Builders of small assembly presses need a ready-made electric press cylinder that bolts into their own frames. They use it to press in bushes, pins and bearings, and must record force and position for every part. Hydraulics are ruled out because their customers want clean cells and a programmable stroke.

The cylinder hangs ram down from the press crown, behind guards, in dust and oil mist. It works two shifts at about 8 s a part, with the last 30 mm under force. The press guides the tool sideways. The ram must stay up when the power fails, and routine greasing must not mean taking the cylinder off the press.

This is a premium product, bought for its records and long service. The maker is a precision machine shop. It cannot grind screw threads, and its tooling money covers simple dies but no casting or moulding tools.

| Item | Target or limit |
|---|---|
| Rated pressing force | 20 kN (2,000 kg) |
| Stroke | 200 mm |
| Speed | at least 100 mm/s free, 30 mm/s at rated force |
| Force the press accepts | 30 kN at most |
| Tool | up to 25 kg |
| Turning of the tool at 20 kN | 0.5° at most |
| Records | force on the tool, free of the cylinder's own friction; position of the ram in steps of 0.005 mm or finer |
| Size, retracted, without leads | 750 mm long, 420 x 250 mm across |
| Mass | 50 kg at most |
| Supply | 400 V three-phase drive, 2 kW |
| Protection | IP54 |
| Press crown | 80 mm bore; four M12 on 90 x 150 mm; four 10 mm dowels on 94 mm square; flat face |
| Tool face | 30 H7 bore; eight M6 on a 62 mm circle |
| Volume | 200 a year |

# The design

**What the press asks of the cylinder**

Two loads size the structure: 20 kN in every cycle, and 30 kN, the most that the press accepts. Side load stays with the press. The ram and a 25 kg tool also hang from the drive when the power is off.

**Motor beside the barrel**

A motor in line with the screw is the simplest drive, but it is too long. Without its belt box the cylinder measures 604 mm. The motor adds 133 mm and its shaft 49 mm, which makes 786 mm against a limit of 750. Direct drive would also give only 8 kN from a 2 kW motor. So the motor stands beside the barrel, 202.5 mm from the screw, and a toothed belt on 24 and 64 teeth joins them. The cylinder is then 667 mm long.

**Screw, belt and motor**

A ball nut small enough for the same 55 mm pocket typically has a dynamic rating near 20 kN. At that load its life is a million turns. With 7.5 turns under load per part, that is about 133,000 parts, or four weeks of two shifts. A planetary roller screw spreads the load over ten threaded rollers, so I choose one of 27 mm with 4 mm lead. It is bought as a matched set, since the shop cannot grind threads.

The motor gives 6.4 N m at 3000 rpm. Thrust is 2π x 0.8 x 6.4 x 64/24 / 0.004 = 21.4 kN, and it holds up to 75 mm/s. At 5000 rpm the ram runs free at 125 mm/s. The motor's 19 N m peak would give over 60 kN, so the drive's current limit must hold the force to 30 kN.

At rated torque the belt pulls 6.4 / 0.0191 = 335 N. The motor slides 4 mm in to fit the belt and 3 mm out to tighten it. An M4 screw draws it, and four M8 bolts lock it.

**The force loop**

The pressing force runs back through the screw's collar into four 25 x 62 x 15 angular contact bearings. Three face the pressing force and one takes the pull. They stand on a solid shoulder in a 7075 housing. Eight M8 screws join the housing to the barrel, and eight more join the barrel to the front flange.

The barrel is a 6063 extrusion, 110 mm square with a 90 mm bore. Its section of about 4,900 mm² carries 30 kN at 6 MPa. The same section in steel would weigh 9 kg more and use up the room under the mass limit. The die also forms the switch grooves and the rail pad; whether it pays is still to be worked out.

The front flange is 35 mm of C45. It bends most across its 80 mm nose bore, at about 70 MPa under 30 kN. Every screw head and both bushing flanges are sunk, so its face lies flat on the crown.

**Ram and stops**

The ram is a 50 mm tube of 42CrMo4 with a 30 mm bore, which swallows the screw as it retracts. It runs in a PTFE-lined bush in the nose, and a guide band on the nut carrier runs in the barrel. Neither needs grease.

A magnetic switch trips 2 mm past full stroke and leaves 6 mm before the buffer. A quick stop is estimated to take 3 mm. With that switch dead, a ram at full speed would crash into its stop. The drive therefore also stops it by the scale, 1 mm past full stroke, which leaves 8 - 1 - 3 = 4 mm before the buffer. Until the scale has found its home switch, the drive holds the ram to 5 mm/s. At the rear, a quick stop does not fit the 1.5 mm before the buffer, so a switch slows the return over its last 22 mm. The drive must also slow it there by the scale, in case that switch is dead. Each rubber buffer gives 1.5 mm, then steel meets steel. At the front, the carrier meets the nose over 485 mm², which is 62 MPa at 30 kN.

**Keeping the tool from turning**

A keyed ram would be more compact, but its key would work at about 25 mm radius and wear under every pressing. Two guide rods at 82.5 mm take the torque instead. At 20 kN it is 15.9 N m, or 96 N on each rod. At full stroke a rod stands 269 mm out of its bushing. As a cantilever, 20 mm rods bend 0.39 mm and the tool turns 0.27°. Rods of 16 mm would let it turn 0.66°.

**Force and position records**

A load cell behind the bearings would need no moving lead, but it would also read the friction of the bush and wiper. The 30 kN cell therefore sits directly behind the tool flange.

The motor's encoder cannot give the tool's position. At 20 kN the screw alone shortens 20,000 x 262 / (573 x 206,000) = 0.044 mm. A bridge joins the tails of both rods and carries the read head of an enclosed glass scale with 1 µm steps. A profile rail on the barrel guides the bridge.

**Making 200 a year**

Plates and blocks are milled, with the bores that must line up cut in one set-up. Round pieces are turned. Grinding is kept for the ram, rods, seal sleeve and tool flange. The clamp bar and belt cover are laser-cut, and the buffers and the cover's gasket are cut on steel-rule dies. Structural plates near the force are C45, and lightly loaded ones mostly 6061.

**Leads, assembly and service**

The motor's sockets face away from the barrel. The scale's lead hangs free over 410 mm, and at full stroke it has to span 320 mm. The load cell's socket travels with the ram, so the press builder's lead must follow 200 mm.

Assembly starts with the bearings in their housing. Screw, nut and ram follow as one group, then barrel, flange, rods and yoke. The rail carriage is tied to the bridge only after these, at full stroke, so that it finds its own place. Belt box, scale, motor, belt, load cell and tool flange finish the build.

For greasing, the ram goes to full stroke. The breather plug then comes out of the barrel, and the nut's nipple lies behind its hole. In service the belt cover is on top, held by 12 screws.

**Check against the brief**

A brake on the screw, a remedy for the force of a jam and the buyer's answer on the crown are still open and hold up the release. The model that follows has neither the brake nor the remedy.

- Force: met by calculation, 21.4 kN at an assumed efficiency of 0.8, which is to be tested. Even at 0.6, 20 kN takes 20,000 x 0.004 / (2π x 0.6 x 64/24) = 8 N m for a second or two per part, and the motor's peak is 19 N m.
- Stroke: met, 200 mm with 1.5 mm to the rear buffer and 8 mm to the front one.
- Speed: met, 125 mm/s free and 75 mm/s at rated torque.
- Cycle: met; travel takes about 4 s of the 8 s, before ramps and dwell.
- 30 kN limit: missed in a full-speed jam on a part. In steady pressing it rests on the current limit of the press's drive, which must be set against the load cell and is to be tested. At 5000 rpm the motor's rotor, about 0.001 kg m² by its size, holds 0.5 x 0.001 x 524² = 137 J. To stop it within 30 kN, the parts would have to give 2 x 137 / 30,000 = 0.009 m, or 9 mm, and steel gives well under 1 mm. Even at 30 mm/s the rotor holds 137 x (30 / 125)² = 7.9 J and asks for 2 x 7.9 / 30,000 = 0.0005 m, or 0.5 mm, while screw and barrel together give about 0.1 mm. A part that stops the ram dead in pressing can therefore pass the limit too. It has to be worked out how early and to what speed the ram must slow before the part and before its seat, or what coupling could let the motor run on.
- Tool of 25 kg: held while the belt is whole, missed if it breaks. With about 13 kg of ram parts it asks 0.09 N m of the motor's brake. The brake acts through the belt, so a broken belt can let the ram down on a hand that loads parts. A second, spring-applied brake must act on the screw itself and be closed whenever the guards let a hand in. It has to hold at least 38 x 9.81 x 0.004 / (2π) = 0.24 N m. Its seat on the screw, its housing and its seal are still to be worked out; it may use the 83 mm of length left.
- Tool turning: to be tested; 0.27° from rod bending, plus the give of the bushings.
- Force record: met at the cell; its amplifier belongs in the press's cabinet and is not part of the cylinder. The cell's range equals the force limit, so it has no reserve in a crash. Its overload rating must be set against the force of a jam, or a larger cell chosen.
- Position steps: met, 0.001 mm. Accuracy under load is to be tested, because the scale's bar is bolted to both ends of the frame and follows the barrel's stretch of about 0.02 mm at 20 kN. Either the bar's foot must be left free to slide, or the record corrected by the measured force.
- Size: met, 667 x 383 x 220 mm with the motor slid fully out, before the screw brake is added.
- Mass: met by estimate, 40 kg budgeted and about 44 kg when the pieces are added up, which leaves 6 kg for the screw brake; to be weighed.
- Supply: met, 400 V and 2 kW; the brakes and switches also need 24 V.
- IP54: to be tested. The belt box is the likeliest leak, since metal on metal alone would let oil mist through. A 1 mm rubber gasket is therefore glued to its 5 mm cover, and sealant fills its fixed joints. Each time the belt has been tensioned, a bead of sealant goes round the motor's flange, its bolt heads and the draw screw.
- Greasing on the press: met for the nut and the rail carriage, which have nipples. The thrust bearings and the rods' bushings have none, so the life of their grease is to be tested.
- Crown and tool faces: met at the tool, missed at the crown. Its bore, bolts and dowels fit, but the crown also needs openings for the rods and may be at most 66 mm thick under the yoke. The yoke is as wide as the bore, so it and all it carries must be fitted afterwards. Can the buyer accept this? If not, the ram must be kept from turning behind the crown, and the scale driven there without the rods.
- Service life of screw, bearings and belt: not shown, and to be tested. At 7,200 parts a day the screw makes 54,000 turns under load, and the lives of screw and bearings have to be worked out from their ratings first. At 30 kN the belt pulls 470 N, and a tension of 500 N between the shafts then leaves less than 20 N in its slack side, so the tension that keeps it from jumping teeth has to be worked out.
- Volume of 200 a year and its cost: not costed; pieces, dies and bought units have to be priced before release.

design.py (build123d, millimetres) builds the pieces and their assembly, and ends with product, the parts list, where each made piece names the folder of its shop programs. Its other words: bodies: what moves as one, the first standing still; joins: how the copies of a body hold; joints: a tree, each at 0 in the pose drawn; couples: gears, screws, belts and cables; cables: drawn only; order: each copy with the way it comes from, and how far; show: about six seconds of the product at work; stands: false if it is held, hung or bolted down; mounted: what a wall, door or bench holds; part_of: the larger machine; carries: the load of its use; yearly: how many are made in a year; spec: the ratings, loads, sizes and flows of such a product; aside: pushed off its place meanwhile; drives: what moves each axis; tools: tool points with their payload; unit: two parts of one bought reducer or screw. Part 1 of 3:

FILE: design.py
"""Servo press cylinder, 20 kN x 200 mm: a planetary roller screw, belt-driven by a parallel servo motor
with two guide rods, a load cell on the ram and an enclosed glass scale."""

import math

from build123d import *


UP, DOWN, LEFT, RIGHT, FRONT, BACK = (0, 0, 1), (0, 0, -1), (-1, 0, 0), (1, 0, 0), (0, -1, 0), (0, 1, 0)


def circle(d, *angles):
    """Places on a bolt circle."""
    return [(d / 2 * math.cos(math.radians(a)), d / 2 * math.sin(math.radians(a))) for a in angles]


def four(x, y, centre=(0, 0)):
    """The corners of a rectangle."""
    return [(centre[0] + i * x, centre[1] + j * y) for i, j in ((1, 1), (-1, 1), (-1, -1), (1, -1))]


def level(spots, z):
    return [(x, y, z) for x, y in spots]


# ---- Holes and fits
PITCH = {3: 0.5, 4: 0.7, 5: 0.8, 6: 1.0, 8: 1.25, 12: 1.75}
TAP_DRILL = {4: 3.3, 5: 4.2, 6: 5.0, 8: 6.8, 12: 10.2}
CLEARANCE = {3: 3.4, 4: 4.5, 5: 5.5, 6: 6.6, 8: 9.0}
COUNTERBORE = {4: 7.5, 5: 9.5, 6: 11.0, 8: 14.0}
HEAD_ROOM = {4: 4.5, 5: 5.5, 6: 6.5, 8: 8.5}  # counterbore depth
COUNTERSINK = 2.24  # ISO 10642 head, times the thread
DRILL_POINT = 140
RUN_OUT = 3  # pitches of drilled hole under a blind thread
DOWEL_ROOM = 1.5  # drilled hole under a reamed one
LEAD = 0.5  # lead-in chamfer of bores, spigots and dowel holes
EDGE = 1  # chamfer of visible edges
PILOT_PLAY = 0.04  # off each spigot
CLAMP_GAP = 0.5  # under a cover, so that its spigot clamps before its face seats
TIGHT = 0.02  # off the reamed hole that holds a dowel

# ---- Stroke and ratings
STROKE, REAR_OVERTRAVEL, FRONT_OVERTRAVEL = 200, 1.5, 8  # to the buffers; a quick stop from full speed takes 3
SCREW_LEAD, EFFICIENCY = 4, 0.8
MOTOR_TORQUE, MOTOR_RPM, FORCE_LIMIT, PRESS_FORCE = 6.4, 5000, 30000, 20000  # rated torque, to 3000 rpm, and top speed

# ---- Belt box
BOX_LEFT, BOX_RIGHT, BOX_W, BOX_H, BOX_WALL, BOX_R, BOX_INNER_R = -68, 278, 148, 47, 12, 2, 12
COVER_T, GASKET_T, PLATE_T, PLATE_INSET, PLATE_R = 6, 1, 10, 1, 5  # the cover's 6 include its gasket
SEAM_X = BOX_RIGHT - BOX_WALL
BOX_SCREW_X, BOX_SCREW_PITCH, BOX_END_SCREW_Y, BOX_THREAD = 7, 71, 45, 8
SIDE_SCREWS = [(BOX_SCREW_X + k * BOX_SCREW_PITCH, s * (BOX_W - BOX_WALL) / 2) for s in (-1, 1) for k in range(4)]
LEFT_SCREWS = [(BOX_LEFT + BOX_WALL / 2, s * BOX_END_SCREW_Y) for s in (-1, 1)]
END_SCREWS = [(BOX_RIGHT - BOX_WALL / 2, s * BOX_END_SCREW_Y) for s in (-1, 1)]
BOX_SCREWS = SIDE_SCREWS + LEFT_SCREWS + END_SCREWS
PLATE_Z = COVER_T + BOX_H
DECK_Z = PLATE_Z + PLATE_T

# ---- Motor: 130 frame face, 110 pilot, 145 bolt circle, 19 shaft
MOTOR_X = 202.5  # centre distance of a 630 mm belt on 24 and 64 teeth
MOTOR_FLANGE, MOTOR_FLANGE_T, MOTOR_BODY, MOTOR_L, MOTOR_REAR_T = 130, 12, 126, 98, 11
MOTOR_PILOT, MOTOR_PILOT_H, MOTOR_SHAFT, MOTOR_SHAFT_L, MOTOR_SHOULDER = 110, 5, 19, 49, 15
MOTOR_BOLTS = circle(145, 45, 135, 225, 315)
MOTOR_NOTCH, MOTOR_GROOVES, MOTOR_REAR_SCREW = 41, (21, 26, 31), (35, -55)
MOTOR_BOSS, MOTOR_BOSS_H, CAP_D, CAP_H, CAP_RIBS = 92, 4, 70, 31, 24
POWER_SOCKET_X, POWER_SOCKET_Z, POWER_FLANGE, POWER_FLANGE_T = MOTOR_BODY / 2 + 3, 64, 41, 21
ENCODER_SOCKET_X, ENCODER_SOCKET_Z, ENCODER_FLANGE, ENCODER_FLANGE_T = 50, 118, 30, 4
SOCKET_INSET, SOCKET_THREAD = 4, 10
POWER_SCREWS = [(POWER_SOCKET_X, y, z) for y, z in four(*[POWER_FLANGE / 2 - SOCKET_INSET] * 2, (0, POWER_SOCKET_Z))]
ENCODER_SCREWS = [(ENCODER_SOCKET_X, y, z) for y, z in four(*[ENCODER_FLANGE / 2 - SOCKET_INSET] * 2, (0, ENCODER_SOCKET_Z))]
STATOR_D, STATOR_BORE, STATOR_Z, STATOR_L, WINDING_H = 116, 80, 20, 44, 7
BRAKE_Z, BRAKE_D, ENCODER_Z = 72, 96, 108
SLACKEN, TIGHTEN = 4, 3  # travel of the motor in its slots
CLAMP_BAR_L, CLAMP_BAR_W, CLAMP_BAR_T, CLAMP_BAR_PLAY = 118, 18, 10, 0.4  # a U that slides between the walls of the box
DRAW_Z, DRAW_THREAD = PLATE_Z - CLAMP_BAR_T / 2, 12  # a screw in the end wall draws it, and the motor with it, to 500 N

# ---- Belt drive, HTD 5M
BELT_PITCH, BELT_W, BELT_BACK, PITCH_LINE = 5, 30, 1.7, 0.57
MOTOR_TEETH, SCREW_TEETH = 24, 64
TOOTH_R, TOOTH_DEPTH, TOOTH_TIP_R, TOOTH_FLANK = 1.56, 2.16, 0.48, 7  # 5M groove, for an ISO 13050 H5M belt
BELT_TOOTH_R, BELT_TOOTH_H = 1.5, 2.1
PULLEY_Z, PULLEY_H = 13, 33
PULLEY_RECESS, HUB_FROM, HUB_TO, PULLEY_SEAT = 86, 4, 26, 20
PULLEY_HOLE = 18
PULLEY_HOLES = circle(60, *range(30, 360, 60))
PULLEY_KEY, PULLEY_KEYWAY, MOTOR_KEY_L, SCREW_KEY_L = 6, 2.8, 28, 18  # DIN 6885
GUIDE_D, GUIDE_T, PULLEY_CAP_T = 46, 2, 4

# ---- Bearing housing
BARREL_W, BARREL_R, BARREL_BORE, REGISTER, REGISTER_H = 110, 8, 90, 91, 7
HOUSING_H, HOUSING_BOSS, HOUSING_SPIGOT, HOUSING_SPIGOT_H, HOUSING_FLOOR = 45, 88, 70, 5, 8
BEARING_BORE, BEARING_D, BEARING_W, BEARINGS = 25, 62, 15, 4  # 25TAC62
BEARING_INNER, BEARING_OUTER, BEARING_BALL, BEARING_BALLS = 38, 50, 8, 16
SEAL_BORE, SEAL_D, SEAL_W = 32, 52, 7  # DIN 3760
COVER_SPIGOT_H, BEARING_COVER_T, BEARING_COVER_BORE, COVER_THREAD = 2.5, 11, 36, 12
HOUSING_TOP = HOUSING_FLOOR + BEARINGS * BEARING_W + COVER_SPIGOT_H - CLAMP_GAP
COVER_SCREWS = circle(76, *range(0, 360, 60))
HOUSING_SCREWS, HOUSING_THREAD, HOUSING_HEAD_ROOM = four(44, 44), 17, 19
HOUSING_DOWEL, HOUSING_SCREW_SUNK = [(0, -47)], 5  # the heads stay 4 above the belt's track
LOCKNUT_D, LOCKNUT_H, LOCKNUT_PITCH, LOCKNUT_GAP = 38, 12, 1.5, 2  # the gap is to the shaft seal
SLEEVE_L, SLEEVE_BORE = HOUSING_FLOOR + HOUSING_SPIGOT_H + LOCKNUT_GAP, BEARING_BORE + 0.05
BUFFER_D, BUFFER_BORE, BUFFER_T, BUFFER_POCKET, BUFFER_SUNK = 64, 56, 6, 64.2, 2
BUFFER_GIVE = BUFFER_T / 4  # then steel meets steel: the carrier the nose, or the yoke the nose
BEARING_Z = DECK_Z + HOUSING_FLOOR
COLLAR_Z = BEARING_Z + BEARINGS * BEARING_W
BEARING_COVER_Z = COLLAR_Z + COVER_SPIGOT_H
REAR_BUFFER_Z = BEARING_COVER_Z + BEARING_COVER_T - BUFFER_SUNK

# ---- Barrel
BARREL_L, BARREL_Z = 360, DECK_Z + HOUSING_H
FACE_W, FACE_SUNK, GROOVE_W, GROOVE_DEPTH, PAD_W, PAD_X = 66, 1, 6, 3.5, 26, 61
GROOVE_LIP, GROOVE_UNDERCUT = 1.3, 8  # the grooves are T-slots for switches
RAIL_SHOULDER = 2  # the rail lies against it, in line with the bore
PORT_D, PORT_PITCH, PORT_SEAT, PORT_SUNK = 10, 1, 16, 3.7  # M10 x 1 grease port with a seat for its plug
BREATHER_HEAD, BREATHER_HEAD_H, BREATHER_L = 14, 3, 5
VOID_D, VOIDS = 14, four(43, 43)
BARREL_SCREWS, BARREL_THREAD = four(47, 28.5) + four(28.5, 47), 21
BARREL_DOWEL, DOWEL_DEPTH = [(51.5, 0)], 7

# ---- Front flange and nose
FLANGE_W, FLANGE_L, FLANGE_T, FLANGE_CORNER, FLANGE_Z = 130, 220, 35, 4, BARREL_Z + BARREL_L
FRAME_BOLTS, FRAME_DOWELS, FRAME_DOWEL_D, FRAME_DOWEL_DEPTH = four(45, 75), four(47, 47), 10, 12
FLANGE_HEAD_ROOM = 9
NOSE_D, NOSE_H = 80, 101
NOSE_COLLAR, NOSE_COLLAR_H, COLLAR_POCKET, NOSE_THROAT = 96, 6, 96.5, 51
NOSE_PRESS, COLLAR_GAP = 0.06, 0.2  # pressed into the flange up to its collar, which stands clear of the barrel
BUSH_D, BUSH_L, WIPER_D, WIPER_H = 55, 60, 58, 8  # ISO 3547 bush
BUSH_SEAT = NOSE_H - WIPER_H - BUSH_L
FLANGE_TOP = FLANGE_Z + FLANGE_T

# ---- Roller screw 27 x 4, five starts, ten rollers; threads and gear teeth plain at their pitch circles
SCREW_D, ROLLER_D, ROLLERS, JOURNAL_D = 27, 9, 10, 4.5
NUT_D, NUT_L, GEAR_SEAT, GEAR_FROM, GEAR_TO = 55, 79, 49, 4, 16
NUT_WIPER_T, SPACER_FROM, SPACER_T, SPRING_RING_T, GEAR_PIN_Z = 3, 5.5, 4, 1, 12
ORBIT, NUT_THREAD_D = SCREW_D + ROLLER_D, SCREW_D + 2 * ROLLER_D
ROLLER_PLACES = circle(ORBIT, *range(0, 360, 360 // ROLLERS))
NUT_KEY, NUT_KEY_L, NUT_KEYWAY = 5, 20, 2.3  # DIN 6885
COLLAR_D, COLLAR_H, THREAD_END, TIP_SHOULDER, STEADY_Z = 34, 9, 466, 15, 470
STEADY_BORE, STEADY_D, STEADY_W, STEADY_LIP, STEADY_PLAY, GLUE_GAP = 12, 24, 6, 2, 0.2, 0.04  # bearing 6901
STEADY_GROOVE_W, STEADY_GROOVE_DEPTH = 2, 0.5  # holds the screw's grease

# ---- Nut carrier and ram
NUT_CAP_T, NUT_CAP_BORE, NUT_CAP_SPIGOT_H = 10, 46, 2.5
CARRIER_D, CARRIER_WAIST, CARRIER_HEAD = 89, 70, 25
BAND_BORE, BAND_W, BAND_PLAY = 85, 15, 0.15
CAP_SCREWS, CAP_THREAD = circle(72, *range(30, 360, 60)), 13
VENT_D, VENTS, RAM_VENT_Z = 4, circle(76, *range(0, 360, 60)), 22  # air passes the carrier, and leaves the hollow ram
NUT_POCKET = NUT_L + NUT_CAP_SPIGOT_H - CLAMP_GAP
NUT_MIDDLE = NUT_POCKET - NUT_L / 2
CARRIER_KEYWAY_L, CHIP_GROOVE_D, CHIP_GROOVE_W = 54, 61, 4.15  # the keyway runs out in the groove
RAM_D, RAM_PLAY, RAM_BORE = 50, 0.08, 30  # chrome brings the ram to 50 f7
# Each end of the ram has a pilot, six screws and a dowel: the rods hold the yoke, and so the carrier's nipple, in line with the barrel's port.
RAM_CIRCLE, RAM_THREAD, RAM_PILOT, YOKE_PILOT = 40, 11, 4, 3
RAM_SCREWS, RAM_DOWEL = circle(RAM_CIRCLE, *range(30, 360, 60)), circle(RAM_CIRCLE, 0)
CARRIER_RECESS, CARRIER_WALL, CARRIER_THROAT = 49.5, 7.5, RAM_BORE + 0.5  # the end wall, with room for the screws' heads behind it
CARRIER_WALL_Z = NUT_POCKET + HEAD_ROOM[5]
RAM_SEAT = CARRIER_WALL_Z + CARRIER_WALL
CARRIER_L = RAM_SEAT + RAM_PILOT
MAGNET_D, MAGNET_T, MAGNET_SUNK, MAGNET_Z = 6, 3, 0.3, (BAND_W + CARRIER_HEAD) / 2
NUT_CAP_Z = REAR_BUFFER_Z + BUFFER_T + REAR_OVERTRAVEL + NUT_CAP_T
CARRIER_Z = NUT_CAP_Z + CLAMP_GAP
NUT_Z, GREASE_Z, RAM_Z = NUT_CAP_Z + NUT_CAP_SPIGOT_H, CARRIER_Z + NUT_MIDDLE, CARRIER_Z + RAM_SEAT
PORT_Z = GREASE_Z + STROKE  # the nut is greased at full stroke; the guide band never reaches the port
FRONT_BUFFER_Z = CARRIER_Z + CARRIER_L + STROKE + FRONT_OVERTRAVEL
LIMIT_L, LIMIT_H, LIMIT_TRIP, LIMIT_REACH = 28, 5, 2, 5  # the limit switch trips 2 past the stroke, 5 before the magnet is level with it
LIMIT_Z = CARRIER_Z + MAGNET_Z + STROKE + LIMIT_TRIP + LIMIT_REACH

# ---- Guide rods, yoke and head
ROD_D, ROD_PLAY, ROD_Y, ROD_THREAD = 20, 0.04, 82.5, 19  # chrome brings the rods to 20 g6
RODS, SPIGOT_D, SPIGOT_H = [(0, -ROD_Y), (0, ROD_Y)], 12, 3
BUSHING_D, BUSHING_L, BUSHING_FLANGE, BUSHING_FLANGE_T, BUSHING_POCKET, POCKET_R = 32, 80, 42, 8, 43, 4.5  # LMK20LUU
BUSHING_HOLES, BUSHING_THREAD = circle(43, 45, 135, 225, 315), 11
BUSHING_SCREWS = [(x, y + rod) for _, rod in RODS for x, y in BUSHING_HOLES]
YOKE_R, YOKE_END_R, YOKE_T, YOKE_Z = 40, 15, 15, FLANGE_Z + NOSE_H + REAR_OVERTRAVEL + BUFFER_GIVE
RAM_L = YOKE_Z + YOKE_PILOT - RAM_Z
ADAPTER_L, ADAPTER_T, ADAPTER_Z = 119, 12, YOKE_Z + YOKE_T
ADAPTER_SCREWS, ADAPTER_DOWELS = four(15.5, 49.5), [(0, -50), (0, 50)]
CELL_D, CELL_H, CELL_SPIGOT, CELL_SPIGOT_H, CELL_SOCKET_Z, CELL_Z = 78, 48, 30, 5, 20, ADAPTER_Z + ADAPTER_T
CELL_CIRCLE = 62
CELL_SCREWS, CELL_DOWELS = circle(CELL_CIRCLE, 45, 90, 135, 225, 270, 315), circle(CELL_CIRCLE, 0, 180)
TOOL_D, TOOL_T, TOOL_THREAD, TOOL_Z = 80, 20, 12, CELL_Z + CELL_H
TOOL_HOLES = circle(CELL_CIRCLE, *[22.5 + 45 * k for k in range(8)])

# ---- Bridge, rail and scale
BRIDGE_Z, BRIDGE_T, BRIDGE_LEFT, BRIDGE_RIGHT, BRIDGE_L, BRIDGE_GAP, BRIDGE_R = 120, 15, -12, 97, 182, 3, 8
BRIDGE_NOTCH_X, BRIDGE_NOTCH_W, BRIDGE_STEP_Y, BRIDGE_STEP = 78, 36, 44, 5
BRIDGE_TOP = BRIDGE_Z + BRIDGE_T
ROD_L = YOKE_Z - BRIDGE_TOP
RAIL_W, RAIL_H, RAIL_Z, RAIL_L, RAIL_END, RAIL_PITCH, RAIL_THREAD = 15, 12.5, 130, 335, 22, 60, 10  # size 15 profile rail
RAIL_HOLES = [RAIL_END + k * RAIL_PITCH for k in range(6)]
CARRIAGE_W, CARRIAGE_H, CARRIAGE_L, CARRIAGE_CAP, CARRIAGE_GAP, CARRIAGE_Z = 34, 24, 40, 8.5, 4.5, 165
CARRIAGE_HOLES, CARRIAGE_CAP_SCREWS, CARRIAGE_NIPPLE = four(13, 13), [(10, -12.5), (10, 12.5)], [(18, 0)]
CARRIAGE_END, CARRIAGE_PLUG = CARRIAGE_L / 2 + CARRIAGE_CAP, (16, -CARRIAGE_W / 2, 4)
SLIDER_X, SLIDER_FRONT, SLIDER_BACK, SLIDER_H = PAD_X + CARRIAGE_H, -23, 41, 50
SLIDER_T = BRIDGE_RIGHT - SLIDER_X
SLIDER_SCREWS, SLIDER_THREAD = [(SLIDER_X + SLIDER_T / 2, y) for y in (0, 25)], 11
ARM_Y, ARM_T, ARM_W, ARM_H, ARM_THREAD = 30, 8, 33, 92, 10  # steel, for its lower edge works the switches
ARM_Z = BRIDGE_TOP + SLIDER_H - ARM_H
ARM_SCREWS = [(ARM_Y + ARM_T / 2, z) for z in (BRIDGE_TOP + 8, BRIDGE_TOP + 30)]
BLOCK_W, BLOCK_FRONT, BLOCK_BACK, BLOCK_THREAD, BLOCK_HEAD_ROOM = 32, 5, 105, 9, 10
BLOCK_SCREWS = [(y, z) for y in (39, 92) for z in (10, 25)]
BAR_X, BAR_T, BAR_W, BAR_THREAD = FLANGE_W / 2 + BLOCK_W, 10, 50, 13
BAR_FRONT, BAR_L = BLOCK_BACK - BAR_W, FLANGE_TOP - DECK_Z
BAR_SCREWS = [(68, z) for z in (9, 24)]
BAR_FOOT, BAR_FOOT_THREAD = [(BAR_X + BAR_T / 2, 63)], 13
SCALE_X, SCALE_Y, SCALE_T, SCALE_W, SCALE_Z, SCALE_L, SCALE_CAP = BAR_X + BAR_T, 60, 25, 40, 92, 381, 25
SCALE_WALL, LIP_W, SCALE_EAR, SCALE_RIB, SCALE_SUNK = 3, 7, 17, 7, 1
SCALE_SCREWS = [(SCALE_Y + SCALE_W / 2, z) for z in (SCALE_Z - SCALE_EAR, SCALE_Z + SCALE_L + SCALE_EAR)]
HEAD_W, HEAD_T, HEAD_L, HEAD_HOLE_PITCH, HEAD_SETTING = 23, 20, 68, 48, 8
HEAD_X, HEAD_Z = SCALE_X + SCALE_T / 2, ARM_Z + ARM_H - 1 - HEAD_L / 2
HEAD_SCREWS = [(HEAD_X, HEAD_Z + s * HEAD_HOLE_PITCH / 2) for s in (-1, 1)]
POST_X, POST_Y, POST_W, POST_T, POST_H, POST_THREAD = 115, 2, 30, 10, 60, 9
POST_SCREWS = [(POST_X + s * 9, POST_Y) for s in (-1, 1)]
SENSOR_D, SENSOR_HOLE, SENSOR_PITCH, SENSOR_L, SENSOR_GAP = 5, 5.3, 0.5, 55, 0.8  # a 1.5 mm switch is sure of steel to 1.2
SENSOR_NUT, SENSOR_NUT_T = 8, 2.5
SENSOR_ZS, HOME_SETTING = (115, 98), 3  # the upper switch slows the return for the last 22; the lower marks home and is set in a slot
LEAD_D, LEAD_CLIP_W, LEAD_CLIP_T, LEAD_CLIP_EAR, LEAD_CLIP_THREAD = 7, 12, 0.8, 11, 8  # the scale's lead and its clip
LEAD_CLIP = (185, BOX_W / 2 + LEAD_CLIP_T + LEAD_D / 2, 14)
LEAD_CLIP_SCREW = (LEAD_CLIP[0], BOX_W / 2, LEAD_CLIP[2] + LEAD_CLIP_EAR)


# ---- Features that many pieces share
def corners(points):
    """(diameter, z) points of a turned outline, with a chamfer cut at each point that has a third number."""
    out = []
    for k, (d, z, *size) in enumerate(points):
        if not size:
            out.append((d, z))
            continue
        for other in (points[k - 1], points[(k + 1) % len(points)]):
            way = Vector(other[0] / 2 - d / 2, other[1] - z).normalized() * size[0]
            out.append((d + 2 * way.X, z + way.Y))
    return out


def half_section(*points):
    with BuildSketch(Plane.XZ) as section:
        Polygon(*[(d / 2, z) for d, z in corners(points)], align=None)
    return section.sketch


def ring_section(bore, d, z0, z1, edge=0):
    cut = (edge,) if edge else ()
    return half_section((bore, z0, *cut), (d, z0, *cut), (d, z1, *cut), (bore, z1, *cut))


def sink(spots, way, *steps):
    """Round holes at spots, along way; steps are (diameter, depth) from the mouth inward."""
    with BuildPart(mode=Mode.PRIVATE) as cutter:
        bottom = [(0, -steps[-1][1])] if steps[-1][0] else []
        revolve(half_section((0, 0), *[(d, -depth) for d, depth in steps], *bottom), Axis.Z)
    with Locations(*[Plane(origin=spot, z_dir=-Vector(way)) for spot in spots]):
        add(cutter.part, mode=Mode.SUBTRACT)


def point(d):
    return d / 2 / math.tan(math.radians(DRILL_POINT / 2))


def drilled(spots, way, d, depth):
    sink(spots, way, (d, 0), (d, depth))


def bored(spots, way, d, depth, lead=LEAD):
    sink(spots, way, (d + 2 * lead, 0), (d, lead), (d, depth))


def reamed(spots, way, d, depth, lead=LEAD):
    """A blind dowel hole."""
    core, deep = round(d - 0.2, 1), depth + DOWEL_ROOM
    sink(spots, way, (d + 2 * lead, 0), (d, lead), (d, depth), (core, depth), (core, deep), (0, deep + point(core)))


def tapped(spots, way, size, depth):
    """A blind thread."""
    core, deep = TAP_DRILL[size], depth + RUN_OUT * PITCH[size]
    sink(spots, way, (size, 0), (size, depth), (core, depth), (core, deep), (0, deep + point(core)))


def counterbored(spots, way, size, through, room=None):
    room = room or HEAD_ROOM[size]
    sink(spots, way, (COUNTERBORE[size], 0), (COUNTERBORE[size], room), (CLEARANCE[size], room), (CLEARANCE[size], through))


def countersunk(spots, way, size, through):
    head, hole = COUNTERSINK * size, CLEARANCE[size]
    sink(spots, way, (head, 0), (hole, (head - hole) / 2), (hole, through))


def slab(x0, x1, y0, y1, z0, z1, mode=Mode.ADD):
    with Locations((x0, y0, z0)):
        Box(x1 - x0, y1 - y0, z1 - z0, align=Align.MIN, mode=mode)


def stub(spot, way, d, length):
    with Locations(Plane(origin=spot, z_dir=way)):
        Cylinder(d / 2, length, align=(Align.CENTER, Align.CENTER, Align.MIN))


def rounded(points, plane=Plane.XY):
    """A sketch of (x, y) corners, each rounded by its third number."""
    with BuildSketch(plane) as shape:
        Polygon(*[p[:2] for p in points], align=None)
        for x, y, *radius in points:
            if radius:
                fillet(shape.vertices().sort_by_distance((x, y, 0))[0], radius[0])
    return shape.sketch


def rim(part, end=-1):
    """The outer edges of the top (-1) or bottom (0) face."""
    return part.faces().filter_by(Plane.XY).sort_by(Axis.Z)[end].outer_wire().edges()


def rectangle(x0, x1, y0, y1, *radius):
    return [(x0, y0, *radius), (x1, y0, *radius), (x1, y1, *radius), (x0, y1, *radius)]


# ---- Belt box
COVER_OUTLINE = rectangle(BOX_LEFT, BOX_RIGHT, -BOX_W / 2, BOX_W / 2, BOX_R)
BOX_INSIDE = BOX_W / 2 - BOX_WALL
BOX_OUTLINE = [(BOX_LEFT, -BOX_W / 2, BOX_R), (SEAM_X, -BOX_W / 2), (SEAM_X, -BOX_INSIDE), (BOX_LEFT + BOX_WALL, -BOX_INSIDE, BOX_INNER_R),
               (BOX_LEFT + BOX_WALL, BOX_INSIDE, BOX_INNER_R), (SEAM_X, BOX_INSIDE), (SEAM_X, BOX_W / 2), (BOX_LEFT, BOX_W / 2, BOX_R)]
END_WALL_OUTLINE = [(SEAM_X, -BOX_W / 2), (BOX_RIGHT, -BOX_W / 2, BOX_R), (BOX_RIGHT, BOX_W / 2, BOX_R), (SEAM_X, BOX_W / 2)]
BOX_OPENING = [(BOX_LEFT + BOX_WALL, -BOX_INSIDE, BOX_INNER_R), (SEAM_X, -BOX_INSIDE), (SEAM_X, BOX_INSIDE), (BOX_LEFT + BOX_WALL, BOX_INSIDE, BOX_INNER_R)]
PLATE_OUTLINE = rectangle(BOX_LEFT + PLATE_INSET, BOX_RIGHT - PLATE_INSET, PLATE_INSET - BOX_W / 2, BOX_W / 2 - PLATE_INSET, PLATE_R)
SLOT_X, SLOT_TRAVEL, PILOT_SLOT = MOTOR_X + (TIGHTEN - SLACKEN) / 2, TIGHTEN + SLACKEN, MOTOR_PILOT + 0.2
CLAMP_OUTER = BOX_INSIDE - CLAMP_BAR_PLAY
CLAMP_INNER, CLAMP_END = CLAMP_OUTER - CLAMP_BAR_W, CLAMP_BAR_L / 2
CLAMP_SIDE = [(CLAMP_END - CLAMP_BAR_W, CLAMP_INNER, BOX_INNER_R), (-CLAMP_END, CLAMP_INNER, BOX_R), (-CLAMP_END, CLAMP_OUTER, BOX_R), (CLAMP_END, CLAMP_OUTER, BOX_R)]
CLAMP_BAR_OUTLINE = [(x, -y, r) for x, y, r in CLAMP_SIDE] + CLAMP_SIDE[::-1]
CLAMP_DRAW, WALL_DRAW = [(CLAMP_END, 0, CLAMP_BAR_T / 2)], [(BOX_RIGHT, 0, DRAW_Z - COVER_T)]
BOX_CLIP_SCREW = [(*LEAD_CLIP_SCREW[:2], LEAD_CLIP_SCREW[2] - COVER_T)]


def make_belt_cover():
    with BuildPart() as cover:
        extrude(rounded(COVER_OUTLINE), COVER_T - GASKET_T)
        countersunk(level(BOX_SCREWS, 0), UP, 4, COVER_T - GASKET_T)
    return cover.part


def make_cover_gasket():
    with BuildPart() as gasket:
        extrude(rounded(COVER_OUTLINE), GASKET_T)
        extrude(rounded(BOX_OPENING), GASKET_T, mode=Mode.SUBTRACT)
        drilled(level(BOX_SCREWS, 0), UP, CLEARANCE[4], GASKET_T)
    return gasket.part


def make_belt_box():
    with BuildPart() as box:
        extrude(rounded(BOX_OUTLINE), BOX_H)
        tapped(level(SIDE_SCREWS + LEFT_SCREWS, BOX_H), DOWN, 4, BOX_THREAD)
        tapped(level(SIDE_SCREWS + LEFT_SCREWS, 0), UP, 4, BOX_THREAD)
        tapped(BOX_CLIP_SCREW, FRONT, 4, LEAD_CLIP_THREAD)
    return box.part


def make_end_wall():
    with BuildPart() as wall:
        extrude(rounded(END_WALL_OUTLINE), BOX_H)
        tapped(level(END_SCREWS, BOX_H), DOWN, 4, BOX_THREAD)
        tapped(level(END_SCREWS, 0), UP, 4, BOX_THREAD)
        counterbored(WALL_DRAW, LEFT, 4, BOX_WALL)
    return wall.part


def make_motor_plate():
    with BuildPart() as plate:
        extrude(rounded(PLATE_OUTLINE), PLATE_T)
        chamfer(rim(plate), LEAD)
        with BuildSketch():  # the motor slides in these to tension the belt
            with Locations((SLOT_X, 0)):
                SlotCenterToCenter(SLOT_TRAVEL, PILOT_SLOT)
                with Locations(*MOTOR_BOLTS):
                    SlotCenterToCenter(SLOT_TRAVEL, CLEARANCE[8])
        extrude(amount=PLATE_T, mode=Mode.SUBTRACT)
        bored([(0, 0, PLATE_T)], DOWN, HOUSING_SPIGOT, PLATE_T)
        bored(level(HOUSING_DOWEL, PLATE_T), DOWN, 6, PLATE_T)
        counterbored(level(BOX_SCREWS, PLATE_T), DOWN, 4, PLATE_T)
        counterbored(level(HOUSING_SCREWS, 0), UP, 8, PLATE_T, HOUSING_SCREW_SUNK)
        drilled(level(POST_SCREWS, PLATE_T), DOWN, CLEARANCE[4], PLATE_T)
        counterbored(level(BAR_FOOT, 0), UP, 5, PLATE_T)
    return plate.part


def make_clamp_bar():
    with BuildPart() as bar:
        extrude(rounded(CLAMP_BAR_OUTLINE), CLAMP_BAR_T)
        drilled(level(MOTOR_BOLTS, CLAMP_BAR_T), DOWN, 8, CLAMP_BAR_T)  # M8
        tapped(CLAMP_DRAW, LEFT, 4, DRAW_THREAD)
    return bar.part


# ---- Belt drive
def pulley_d(teeth):
    return round(teeth * BELT_PITCH / math.pi - 2 * PITCH_LINE, 2)


def groove_side(teeth):
    """One side of a groove that opens toward +x: where its tip radius leaves the rim, both ends of its flank, and its root."""
    r, flank = pulley_d(teeth) / 2, math.radians(TOOTH_FLANK)
    centre, along, across = Vector(r - TOOTH_DEPTH + TOOTH_R, 0), Vector(math.cos(flank), math.sin(flank)), Vector(-math.sin(flank), math.cos(flank))
    beside = centre + across * (TOOTH_R + TOOTH_TIP_R)
    tip = beside + along * (math.sqrt((r - TOOTH_TIP_R) ** 2 - beside.dot(across) ** 2) - beside.dot(along))
    return [(p.X, p.Y) for p in (tip.normalized() * r, tip - across * TOOTH_TIP_R, centre + across * TOOTH_R, Vector(r - TOOTH_DEPTH, 0))]


def grooves(teeth):
    """The grooves of a pulley, with a tooth on +x."""
    mouth, high, low, root = groove_side(teeth)
    outside = pulley_d(teeth) / 2 + 1
    with BuildSketch() as groove:
        with BuildLine():
            Polyline((outside, 0), (outside, mouth[1]), mouth)
            RadiusArc(mouth, high, TOOTH_TIP_R)
            Line(high, low)
            RadiusArc(low, root, -TOOTH_R)
            mirror(about=Plane.XZ)
        make_face()
    with BuildSketch() as pattern:
        with PolarLocations(0, teeth, 180 / teeth):
            add(groove.sketch)
    return pattern.sketch


MOTOR_PULLEY_OUTSIDE = [(pulley_d(MOTOR_TEETH), 0, LEAD), (pulley_d(MOTOR_TEETH), PULLEY_H, LEAD)]
MOTOR_PULLEY_INSIDE = [(MOTOR_SHAFT, PULLEY_H, LEAD), (MOTOR_SHAFT, 0, LEAD)]
SCREW_PULLEY_OUTSIDE = [(pulley_d(SCREW_TEETH), 0, LEAD), (pulley_d(SCREW_TEETH), PULLEY_H, LEAD)]
SCREW_PULLEY_INSIDE = [(PULLEY_RECESS, PULLEY_H, LEAD), (PULLEY_RECESS, HUB_TO), (PULLEY_SEAT, HUB_TO, LEAD),
                       (PULLEY_SEAT, HUB_FROM, LEAD), (PULLEY_RECESS, HUB_FROM), (PULLEY_RECESS, 0, LEAD)]
PULLEY_FLANGE_OUTSIDE = [(GUIDE_D, 0, EDGE), (GUIDE_D, GUIDE_T)]
PULLEY_FLANGE_INSIDE = [(MOTOR_SHAFT + 0.5, GUIDE_T), (MOTOR_SHAFT + 0.5, 0)]
PULLEY_CAP_OUTSIDE = [(GUIDE_D, 0, LEAD), (GUIDE_D, PULLEY_CAP_T, EDGE)]


def make_motor_pulley():
    with BuildPart() as pulley:
        revolve(half_section(*MOTOR_PULLEY_OUTSIDE, *MOTOR_PULLEY_INSIDE), Axis.Z)
        extrude(grooves(MOTOR_TEETH), PULLEY_H, dir=UP, mode=Mode.SUBTRACT)
        slab(0, MOTOR_SHAFT / 2 + PULLEY_KEYWAY, -PULLEY_KEY / 2, PULLEY_KEY / 2, 0, PULLEY_H, Mode.SUBTRACT)
    return pulley.part


def make_screw_pulley():
    with BuildPart() as pulley:
        revolve(half_section(*SCREW_PULLEY_OUTSIDE, *SCREW_PULLEY_INSIDE), Axis.Z)
        extrude(grooves(SCREW_TEETH), PULLEY_H, dir=UP, mode=Mode.SUBTRACT)
        slab(0, PULLEY_SEAT / 2 + PULLEY_KEYWAY, -PULLEY_KEY / 2, PULLEY_KEY / 2, 0, PULLEY_H, Mode.SUBTRACT)
        drilled(level(PULLEY_HOLES, HUB_TO), DOWN, PULLEY_HOLE, HUB_TO - HUB_FROM)
    return pulley.part


def make_pulley_flange():
    with BuildPart() as flange:
        revolve(half_section(*PULLEY_FLANGE_OUTSIDE, *PULLEY_FLANGE_INSIDE), Axis.Z)
    return flange.part


def make_pulley_cap():
    with BuildPart() as cap:
        revolve(half_section((0, 0), *PULLEY_CAP_OUTSIDE, (0, PULLEY_CAP_T)), Axis.Z)
        countersunk([(0, 0, 0)], UP, 6, PULLEY_CAP_T)
    return cap.part


def hull(*circles):
    """The outline round (x, y, radius) circles given anticlockwise: tangents and arcs."""
    normals = []
    for (x0, y0, r0), (x1, y1, r1) in zip(circles, circles[1:] + circles[:1]):
        normals.append(math.atan2(y1 - y0, x1 - x0) - math.acos((r0 - r1) / math.dist((x0, y0), (x1, y1))))
    on = lambda c, a: (c[0] + c[2] * math.cos(a), c[1] + c[2] * math.sin(a))
    with BuildSketch() as shape:
        with BuildLine():
            for k, here in enumerate(circles):
                start, end = normals[k - 1], normals[k]
                ThreePointArc(on(here, start), on(here, start + (end - start) % math.tau / 2), on(here, end))
                Line(on(here, end), on(circles[(k + 1) % len(circles)], end))
        make_face()
    return shape.sketch


def make_belt():
    big, small = pulley_d(SCREW_TEETH) / 2, pulley_d(MOTOR_TEETH) / 2
    slope, span = math.degrees(math.asin((big - small) / MOTOR_X)), math.sqrt(MOTOR_X ** 2 - (big - small) ** 2)
    with BuildPart() as belt:  # with teeth on its free spans only
        extrude(hull((0, 0, big + BELT_BACK), (MOTOR_X, 0, small + BELT_BACK)), BELT_W, dir=UP)
        extrude(hull((0, 0, big), (MOTOR_X, 0, small)), BELT_W, dir=UP, mode=Mode.SUBTRACT)
        with BuildSketch():
            for side in (-1, 1):
                with Locations(Rot(0, 0, -side * slope) * Pos(span / 2 + BELT_PITCH / 2, side * (big - BELT_TOOTH_H + BELT_TOOTH_R))):
                    with GridLocations(BELT_PITCH, 0, int(span / BELT_PITCH) - 5, 1):
                        Circle(BELT_TOOTH_R)
        extrude(amount=BELT_W)
    return belt.part


def key_shape(width, length, x, z):
    """A DIN 6885 A key outline facing +x."""
    with BuildSketch(Plane.YZ.offset(x)) as shape:
        with Locations((0, z)):
            SlotOverall(length, width, rotation=90)
    return shape.sketch


def make_key(width, length):
    """Its outer face lies on x = 0."""
    with BuildPart() as key:
        extrude(key_shape(width, length, 0, 0), width, dir=LEFT)
    return key.part


KEY_PROUD, NUT_KEY_PROUD = 2.5, 2
MOTOR_KEY_Z, SCREW_KEY_Z = PULLEY_Z + PULLEY_H / 2, PULLEY_Z + (HUB_FROM + HUB_TO + 1) / 2

# ---- Fixed bearing
BEARING_COVER_OUTSIDE = [(BEARING_D - 0.1, -COVER_SPIGOT_H, LEAD), (BEARING_D - 0.1, 0), (HOUSING_BOSS, 0, LEAD), (HOUSING_BOSS, BEARING_COVER_T, LEAD)]
BEARING_COVER_INSIDE = [(BUFFER_POCKET, BEARING_COVER_T, LEAD), (BUFFER_POCKET, BEARING_COVER_T - BUFFER_SUNK), (BEARING_COVER_BORE, BEARING_COVER_T - BUFFER_SUNK, LEAD),
                        (BEARING_COVER_BORE, 0, LEAD), (BEARING_OUTER + 1, 0), (BEARING_OUTER + 1, -COVER_SPIGOT_H, LEAD)]
SLEEVE_OUTSIDE = [(SEAL_BORE, 0, LEAD), (SEAL_BORE, SLEEVE_L, EDGE)]
SLEEVE_INSIDE = [(SLEEVE_BORE, SLEEVE_L, LEAD), (SLEEVE_BORE, 0, LEAD)]
SQUARE = rectangle(-BARREL_W / 2, BARREL_W / 2, -BARREL_W / 2, BARREL_W / 2, BARREL_R)


def make_bearing_housing():
    spigot, register = HOUSING_SPIGOT - PILOT_PLAY, REGISTER - PILOT_PLAY
    with BuildPart() as housing:
        extrude(rounded(SQUARE), HOUSING_H)
        revolve(half_section((0, -HOUSING_SPIGOT_H), (spigot, -HOUSING_SPIGOT_H, LEAD), (spigot, 0), (0, 0)), Axis.Z)
        revolve(half_section((0, HOUSING_H), (register, HOUSING_H), (register, HOUSING_H + REGISTER_H, LEAD), (HOUSING_BOSS, HOUSING_H + REGISTER_H),
                             (HOUSING_BOSS, HOUSING_TOP, LEAD), (0, HOUSING_TOP)), Axis.Z)
        bored([(0, 0, HOUSING_TOP)], DOWN, BEARING_D, HOUSING_TOP - HOUSING_FLOOR)
        bored([(0, 0, -HOUSING_SPIGOT_H)], UP, SEAL_D, SEAL_W)
        drilled([(0, 0, 0)], UP, BEARING_OUTER, HOUSING_FLOOR)
        tapped(level(COVER_SCREWS, HOUSING_TOP), DOWN, 5, COVER_THREAD)
        counterbored(level(BARREL_SCREWS, 0), UP, 8, HOUSING_H, HOUSING_HEAD_ROOM)
        tapped(level(HOUSING_SCREWS, 0), UP, 8, HOUSING_THREAD)
        reamed(level(HOUSING_DOWEL, 0), UP, 6 - TIGHT, DOWEL_DEPTH)
        reamed(level(BARREL_DOWEL, HOUSING_H), DOWN, 4 - TIGHT, DOWEL_DEPTH)
    return housing.part


def make_bearing_cover():
    with BuildPart() as cover:
        revolve(half_section(*BEARING_COVER_OUTSIDE, *BEARING_COVER_INSIDE), Axis.Z)
        counterbored(level(COVER_SCREWS, BEARING_COVER_T), DOWN, 5, BEARING_COVER_T)
    return cover.part


def make_seal_sleeve():
    with BuildPart() as sleeve:
        revolve(half_section(*SLEEVE_OUTSIDE, *SLEEVE_INSIDE), Axis.Z)
    return sleeve.part


def make_ring(bore, d, height, edge=0):
    with BuildPart() as ring:
        revolve(ring_section(bore, d, 0, height, edge), Axis.Z)
    return ring.part


def make_buffer():
    with BuildPart() as buffer:
        revolve(ring_section(BUFFER_BORE, BUFFER_D, 0, BUFFER_T), Axis.Z)
    return buffer.part


def make_thrust_inner():
    """The inner ring with its balls; its high shoulder is on top."""
    low = BEARING_INNER - 1.5
    with BuildPart() as ring:
        revolve(half_section((BEARING_BORE, 0, 0.6), (low, 0), (low, 3), (BEARING_INNER, 3), (BEARING_INNER, BEARING_W, 0.6), (BEARING_BORE, BEARING_W, 0.6)), Axis.Z)
        with Locations((0, 0, BEARING_W / 2)):
            with PolarLocations((BEARING_INNER + BEARING_OUTER) / 4, BEARING_BALLS):
                Sphere(BEARING_BALL / 2)
    return ring.part


def make_thrust_outer():
    with BuildPart() as ring:
        revolve(ring_section(BEARING_OUTER, BEARING_D, 0, BEARING_W, 0.6), Axis.Z)
        drilled([(0, 0, BEARING_W)], DOWN, BEARING_OUTER + 1.8, BEARING_W / 2)
        with Locations((0, 0, BEARING_W / 2)):
            Torus((BEARING_INNER + BEARING_OUTER) / 4, BEARING_BALL / 2 + 0.05, mode=Mode.SUBTRACT)
    return ring.part


def make_locknut():
    with BuildPart() as nut:
        revolve(ring_section(BEARING_BORE, LOCKNUT_D, 0, LOCKNUT_H, LEAD), Axis.Z)
        with PolarLocations(LOCKNUT_D / 2, 4):
            Box(4, 5, 2 * LOCKNUT_H, mode=Mode.SUBTRACT)
    return nut.part


def make_lip_seal(bore, d, height):
    with BuildPart() as seal:
        revolve(half_section((d, 0, LEAD), (d, height, LEAD), (d - 3, height), (d - 3, 2), (bore + 3, 2), (bore + 2.5, height - 0.5),
                             (bore + 1, height - 0.5), (bore - 0.5, height - 1.5), (bore - 0.5, height - 2), (bore + 1, 0)), Axis.Z)
    return seal.part


# ---- Barrel
def barrel_outline():
    """Four sunk faces between round corners; three have a switch groove, the fourth the pad and shoulder for the rail."""
    w, sunk, half = BARREL_W / 2, BARREL_W / 2 - FACE_SUNK, FACE_W / 2
    side = [(sunk, GROOVE_W / 2), (sunk - GROOVE_LIP, GROOVE_W / 2), (sunk - GROOVE_LIP, GROOVE_UNDERCUT / 2), (sunk - GROOVE_DEPTH, GROOVE_UNDERCUT / 2, LEAD)]
    groove = [(x, -y, *radius) for x, y, *radius in side] + side[::-1]
    pad = [(sunk, -PAD_W / 2, EDGE), (PAD_X, -PAD_W / 2), (PAD_X, RAIL_W / 2), (PAD_X + RAIL_SHOULDER, RAIL_W / 2), (PAD_X + RAIL_SHOULDER, PAD_W / 2), (sunk, PAD_W / 2, EDGE)]
    points = []
    for turn, middle in enumerate((pad, groove, groove, groove)):
        for x, y, *radius in [(w, -half - 2 * FACE_SUNK), (sunk, -half), *middle, (sunk, half), (w, half + 2 * FACE_SUNK), (w, w, BARREL_R)]:
            for _ in range(turn):
                x, y = -y, x
            points.append((x, y, *radius))
    return points


RAIL_SCREWS = [(PAD_X, 0, RAIL_Z + z - BARREL_Z) for z in RAIL_HOLES]
GREASE_PORT = [(FACE_SUNK - BARREL_W / 2, 0, PORT_Z - BARREL_Z)]
GROOVE_FLOOR = BARREL_W / 2 - FACE_SUNK - GROOVE_DEPTH
LIMIT_SCREW = (0, GROOVE_FLOOR + LIMIT_H, LIMIT_L / 2 - 4)


def make_barrel():
    with BuildPart() as barrel:
        with BuildSketch():
            add(rounded(barrel_outline()))
            Circle(BARREL_BORE / 2, mode=Mode.SUBTRACT)
            with Locations(*VOIDS):
                Circle(VOID_D / 2, mode=Mode.SUBTRACT)
        extrude(amount=BARREL_L)
        for z, way in ((0, UP), (BARREL_L, DOWN)):
            bored([(0, 0, z)], way, REGISTER, REGISTER_H + 1)
            tapped(level(BARREL_SCREWS, z), way, 8, BARREL_THREAD)
            reamed(level(BARREL_DOWEL, z), way, 4, DOWEL_DEPTH)
        tapped(RAIL_SCREWS, LEFT, 4, RAIL_THREAD)
        sink(GREASE_PORT, RIGHT, (PORT_SEAT, 0), (PORT_SEAT, PORT_SUNK), (PORT_D, PORT_SUNK), (PORT_D, BARREL_W / 2))  # for the grease gun
    return barrel.part


def make_breather():
    """Its collar seats on z = 0."""
    with BuildPart() as plug:
        revolve(half_section((3, BREATHER_HEAD_H), (BREATHER_HEAD, BREATHER_HEAD_H, LEAD), (BREATHER_HEAD, 0), (PORT_D, 0), (PORT_D, -BREATHER_L, LEAD), (3, -BREATHER_L)), Axis.Z)
        with BuildSketch(Plane.XY.offset(BREATHER_HEAD_H)):
            RegularPolygon(2.5, 6, major_radius=False)
        extrude(amount=-4, mode=Mode.SUBTRACT)
    return plug.part


def make_limit_switch():
    """It lies in the barrel's rear groove; its set screw presses it out against the lips."""
    lips = GROOVE_FLOOR + GROOVE_DEPTH - GROOVE_LIP
    side = [(GROOVE_UNDERCUT / 2 - 0.4, GROOVE_FLOOR + 0.3), (GROOVE_UNDERCUT / 2 - 0.4, lips), (GROOVE_W / 2 - 0.2, lips), (GROOVE_W / 2 - 0.2, GROOVE_FLOOR + LIMIT_H, LEAD)]
    with BuildPart() as switch:
        extrude(rounded(side + [(-x, *rest) for x, *rest in side[::-1]]), LIMIT_L / 2, both=True)
        drilled([LIMIT_SCREW], FRONT, 3, LIMIT_H)
    return switch.part


# ---- Front flange and nose
FLANGE_OUTLINE = [p for x, y in four(FLANGE_W / 2, FLANGE_L / 2) for p in
                  [(x, y - math.copysign(FLANGE_CORNER, y)), (x - math.copysign(FLANGE_CORNER, x), y)][::1 if x * y > 0 else -1]]
BUSHING_POCKETS = [rectangle(-BUSHING_POCKET / 2, BUSHING_POCKET / 2, *sorted((s * (ROD_Y - BUSHING_POCKET / 2), s * (FLANGE_L / 2 + 10))), POCKET_R) for s in (-1, 1)]
POCKET_FLOOR = FLANGE_T - BUSHING_FLANGE_T
NOSE_FLOOR = FRONT_BUFFER_Z + BUFFER_T - FLANGE_Z
NOSE_STOP, NOSE_MOUTH = NOSE_FLOOR - BUFFER_T + BUFFER_GIVE, CARRIER_WAIST + 2  # the face that stops the carrier
NOSE_OUTSIDE = [(REGISTER - PILOT_PLAY, -REGISTER_H, LEAD), (REGISTER - PILOT_PLAY, COLLAR_GAP), (NOSE_COLLAR, COLLAR_GAP, LEAD), (NOSE_COLLAR, NOSE_COLLAR_H, EDGE),
                (NOSE_D + NOSE_PRESS, NOSE_COLLAR_H), (NOSE_D + NOSE_PRESS, FLANGE_T - 2 * EDGE), (NOSE_D - PILOT_PLAY, FLANGE_T - EDGE), (NOSE_D - PILOT_PLAY, NOSE_H, EDGE)]
NOSE_INSIDE = [(WIPER_D, NOSE_H, LEAD), (WIPER_D, NOSE_H - WIPER_H), (BUSH_D, NOSE_H - WIPER_H, LEAD), (BUSH_D, BUSH_SEAT), (NOSE_THROAT, BUSH_SEAT), (NOSE_THROAT, NOSE_FLOOR, LEAD),
               (BUFFER_POCKET, NOSE_FLOOR), (BUFFER_POCKET, NOSE_STOP, 0.3), (NOSE_MOUTH, NOSE_STOP), (NOSE_MOUTH, -REGISTER_H, EDGE)]


def make_front_flange():
    with BuildPart() as flange:
        extrude(rounded(FLANGE_OUTLINE), FLANGE_T)
        chamfer(rim(flange), EDGE)
        for pocket in BUSHING_POCKETS:
            extrude(rounded(pocket, Plane.XY.offset(POCKET_FLOOR)), BUSHING_FLANGE_T, mode=Mode.SUBTRACT)
        bored([(0, 0, FLANGE_T)], DOWN, NOSE_D, FLANGE_T, EDGE)
        bored([(0, 0, 0)], UP, COLLAR_POCKET, NOSE_COLLAR_H)
        bored([(0, 0, NOSE_COLLAR_H)], UP, NOSE_D, EDGE)
        bored(level(RODS, POCKET_FLOOR), DOWN, BUSHING_D, POCKET_FLOOR)
        tapped(level(BUSHING_SCREWS, POCKET_FLOOR), DOWN, 5, BUSHING_THREAD)
        counterbored(level(BARREL_SCREWS, FLANGE_T), DOWN, 8, FLANGE_T, FLANGE_HEAD_ROOM)
        bored(level(FRAME_BOLTS, FLANGE_T), DOWN, 12, FLANGE_T, EDGE)  # M12, for the crown of the press frame
        reamed(level(FRAME_DOWELS, FLANGE_T), DOWN, FRAME_DOWEL_D, FRAME_DOWEL_DEPTH)
        reamed(level(BARREL_DOWEL, 0), UP, 4 - TIGHT, DOWEL_DEPTH)
        tapped([(FLANGE_W / 2, y, z) for y, z in BLOCK_SCREWS], LEFT, 5, BLOCK_THREAD)
    return flange.part


def make_nose_sleeve():
    with BuildPart() as nose:
        revolve(half_section(*NOSE_OUTSIDE, *NOSE_INSIDE), Axis.Z)
    return nose.part


# ---- Roller screw, bought as a matched set
SCREW_END = PULLEY_Z + HUB_FROM + 1
LOCKNUT_Z = BEARING_Z - SLEEVE_L - LOCKNUT_H
CLIP_GROOVE, CLIP_T = 9, 1.15  # DIN 6799

def make_screw_shaft():
    shoulder, clip = PULLEY_Z + HUB_TO, STEADY_Z + STEADY_W
    with BuildPart() as shaft:
        revolve(half_section((0, SCREW_END), (PULLEY_SEAT - 0.02, SCREW_END, LEAD), (PULLEY_SEAT - 0.02, shoulder), (BEARING_BORE, shoulder, LEAD), (BEARING_BORE, COLLAR_Z),
                             (COLLAR_D, COLLAR_Z, LEAD), (COLLAR_D, COLLAR_Z + COLLAR_H, LEAD), (BEARING_BORE, COLLAR_Z + COLLAR_H), (BEARING_BORE, COLLAR_Z + COLLAR_H + 4),
                             (SCREW_D, COLLAR_Z + COLLAR_H + 5), (SCREW_D, THREAD_END, EDGE), (TIP_SHOULDER, THREAD_END), (TIP_SHOULDER, STEADY_Z), (STEADY_BORE, STEADY_Z),
                             (STEADY_BORE, clip), (CLIP_GROOVE, clip), (CLIP_GROOVE, clip + CLIP_T), (STEADY_BORE, clip + CLIP_T), (STEADY_BORE, clip + 4, LEAD), (0, clip + 4)), Axis.Z)
        extrude(key_shape(PULLEY_KEY, SCREW_KEY_L, PULLEY_SEAT / 2 + KEY_PROUD, SCREW_KEY_Z), PULLEY_KEY, dir=LEFT, mode=Mode.SUBTRACT)
        tapped([(0, 0, SCREW_END)], UP, 6, 15)
    return shaft.part


GEAR_PINS = [(0, s * NUT_D / 2, z) for s, z in ((1, GEAR_PIN_Z), (-1, NUT_L - GEAR_PIN_Z))]


def make_roller_nut():
    with BuildPart() as nut:
        revolve(half_section((NUT_D - 0.02, 0, LEAD), (NUT_D - 0.02, NUT_L, LEAD), (GEAR_SEAT, NUT_L), (GEAR_SEAT, NUT_L - GEAR_TO), (NUT_THREAD_D, NUT_L - GEAR_TO),
                             (NUT_THREAD_D, GEAR_TO), (GEAR_SEAT, GEAR_TO), (GEAR_SEAT, 0)), Axis.Z)
        extrude(key_shape(NUT_KEY, NUT_KEY_L, NUT_D / 2 + NUT_KEY_PROUD, NUT_L / 2), NUT_KEY, dir=LEFT, mode=Mode.SUBTRACT)
        drilled([(-NUT_D / 2, 0, NUT_L / 2)], RIGHT, 3, NUT_D / 2)  # grease bore
        for spot, way in zip(GEAR_PINS, (FRONT, BACK)):
            drilled([spot], way, 2, NUT_D / 2)
    return nut.part


def make_ring_gear():
    groove = SPACER_FROM - SPRING_RING_T
    with BuildPart() as gear:
        revolve(ring_section(NUT_THREAD_D, GEAR_SEAT, GEAR_FROM, GEAR_TO), Axis.Z)
        revolve(ring_section(NUT_THREAD_D - 1, NUT_THREAD_D + 1.5, groove, SPACER_FROM), Axis.Z, mode=Mode.SUBTRACT)
        drilled(GEAR_PINS[:1], FRONT, 2, 4)
    return gear.part


def make_spacer_ring():
    with BuildPart() as ring:
        revolve(ring_section(SCREW_D + 1.5, NUT_THREAD_D - 0.2, SPACER_FROM + 0.1, SPACER_FROM + SPACER_T), Axis.Z)
        with PolarLocations(ORBIT / 2, ROLLERS):
            Hole(JOURNAL_D / 2)
    return ring.part


def make_roller():
    start, crest, gear = SPACER_FROM + SPACER_T, ROLLER_D - 0.06, ROLLER_D - 0.5
    half = [(0, SPACER_FROM + 0.3), (JOURNAL_D, SPACER_FROM + 0.3), (JOURNAL_D, start), (gear, start), (gear, GEAR_TO), (crest, GEAR_TO + 0.3)]
    with BuildPart() as roller:
        revolve(half_section(*half, *[(d, NUT_L - z) for d, z in half[::-1]]), Axis.Z)
    return roller.part


def make_spring_ring():
    with BuildPart() as ring:
        revolve(ring_section(NUT_THREAD_D - 3, NUT_THREAD_D + 1.5, SPACER_FROM - SPRING_RING_T, SPACER_FROM), Axis.Z)
        slab(0, NUT_D, -2, 2, 0, GEAR_TO, Mode.SUBTRACT)
    return ring.part


def make_nut_wiper():
    with BuildPart() as wiper:
        revolve(half_section((SCREW_D + 0.2, LEAD), (GEAR_SEAT, LEAD), (GEAR_SEAT, GEAR_FROM), (GEAR_SEAT - 3, GEAR_FROM), (GEAR_SEAT - 6, NUT_WIPER_T), (SCREW_D + 0.2, NUT_WIPER_T)), Axis.Z)
    return wiper.part


# ---- Nut carrier and ram
STEADY_OUTSIDE = [(RAM_BORE - STEADY_PLAY, -STEADY_LIP, LEAD), (RAM_BORE - STEADY_PLAY, STEADY_W, EDGE)]
STEADY_INSIDE = [(STEADY_D + GLUE_GAP, STEADY_W, LEAD), (STEADY_D + GLUE_GAP, 0), (STEADY_D - 3, 0), (STEADY_D - 3, -STEADY_LIP)]
STEADY_GROOVE_Z = (STEADY_W - STEADY_LIP - STEADY_GROOVE_W) / 2
CARRIER_OUTSIDE = [(BAND_BORE, 0, LEAD), (BAND_BORE, BAND_W), (CARRIER_D, BAND_W), (CARRIER_D, CARRIER_HEAD, LEAD), (CARRIER_WAIST, CARRIER_HEAD), (CARRIER_WAIST, CARRIER_L, 0.3)]
CARRIER_INSIDE = [(RAM_D, CARRIER_L, LEAD), (RAM_D, RAM_SEAT), (CARRIER_THROAT, RAM_SEAT, LEAD), (CARRIER_THROAT, CARRIER_WALL_Z, LEAD), (CARRIER_RECESS, CARRIER_WALL_Z),
                  (CARRIER_RECESS, NUT_POCKET), (NUT_D, NUT_POCKET), (NUT_D, 0, LEAD)]
NUT_CAP_OUTSIDE = [(CARRIER_D, -NUT_CAP_T, EDGE), (CARRIER_D, 0), (NUT_D - 0.1, 0), (NUT_D - 0.1, NUT_CAP_SPIGOT_H, LEAD)]
NUT_CAP_INSIDE = [(NUT_CAP_BORE, NUT_CAP_SPIGOT_H, LEAD), (NUT_CAP_BORE, -NUT_CAP_T, LEAD)]
RAM_OUTSIDE = [(RAM_D - RAM_PLAY, 0, LEAD), (RAM_D - RAM_PLAY, RAM_L, LEAD)]
RAM_INSIDE = [(RAM_BORE, RAM_L, LEAD), (RAM_BORE, 0, LEAD)]
RAM_ENDS, RAM_VENT = ((0, UP), (RAM_L, DOWN)), [(0, RAM_D / 2, RAM_VENT_Z)]
CARRIER_MAGNET, MAGNET_SEAT, MAGNET_DEPTH = [(0, CARRIER_D / 2, MAGNET_Z)], MAGNET_D + 0.1, MAGNET_T + MAGNET_SUNK
CARRIER_GREASE, NIPPLE_THREAD = [(-CARRIER_WAIST / 2, 0, NUT_MIDDLE)], 6


def make_steady_ring():
    with BuildPart() as ring:
        revolve(half_section(*STEADY_OUTSIDE, *STEADY_INSIDE), Axis.Z)
        revolve(ring_section(RAM_BORE - STEADY_PLAY - 2 * STEADY_GROOVE_DEPTH, RAM_BORE, STEADY_GROOVE_Z, STEADY_GROOVE_Z + STEADY_GROOVE_W), Axis.Z, mode=Mode.SUBTRACT)
    return ring.part


def make_nut_carrier():
    with BuildPart() as carrier:
        revolve(half_section(*CARRIER_OUTSIDE, *CARRIER_INSIDE), Axis.Z)
        drilled([(0, 0, CARRIER_KEYWAY_L)], UP, CHIP_GROOVE_D, CHIP_GROOVE_W)
        slab(0, NUT_D / 2 + NUT_KEYWAY, -NUT_KEY / 2, NUT_KEY / 2, 0, CARRIER_KEYWAY_L, Mode.SUBTRACT)
        tapped(level(CAP_SCREWS, 0), UP, 5, CAP_THREAD)
        drilled(level(VENTS, 0), UP, VENT_D, CARRIER_HEAD)
        drilled(CARRIER_GREASE, RIGHT, 6, CARRIER_WAIST / 2)  # M6
        drilled(level(RAM_SCREWS, RAM_SEAT), DOWN, CLEARANCE[5], CARRIER_WALL)
        bored(level(RAM_DOWEL, RAM_SEAT), DOWN, 4, CARRIER_WALL)
        drilled(CARRIER_MAGNET, FRONT, MAGNET_SEAT, MAGNET_DEPTH)
    return carrier.part
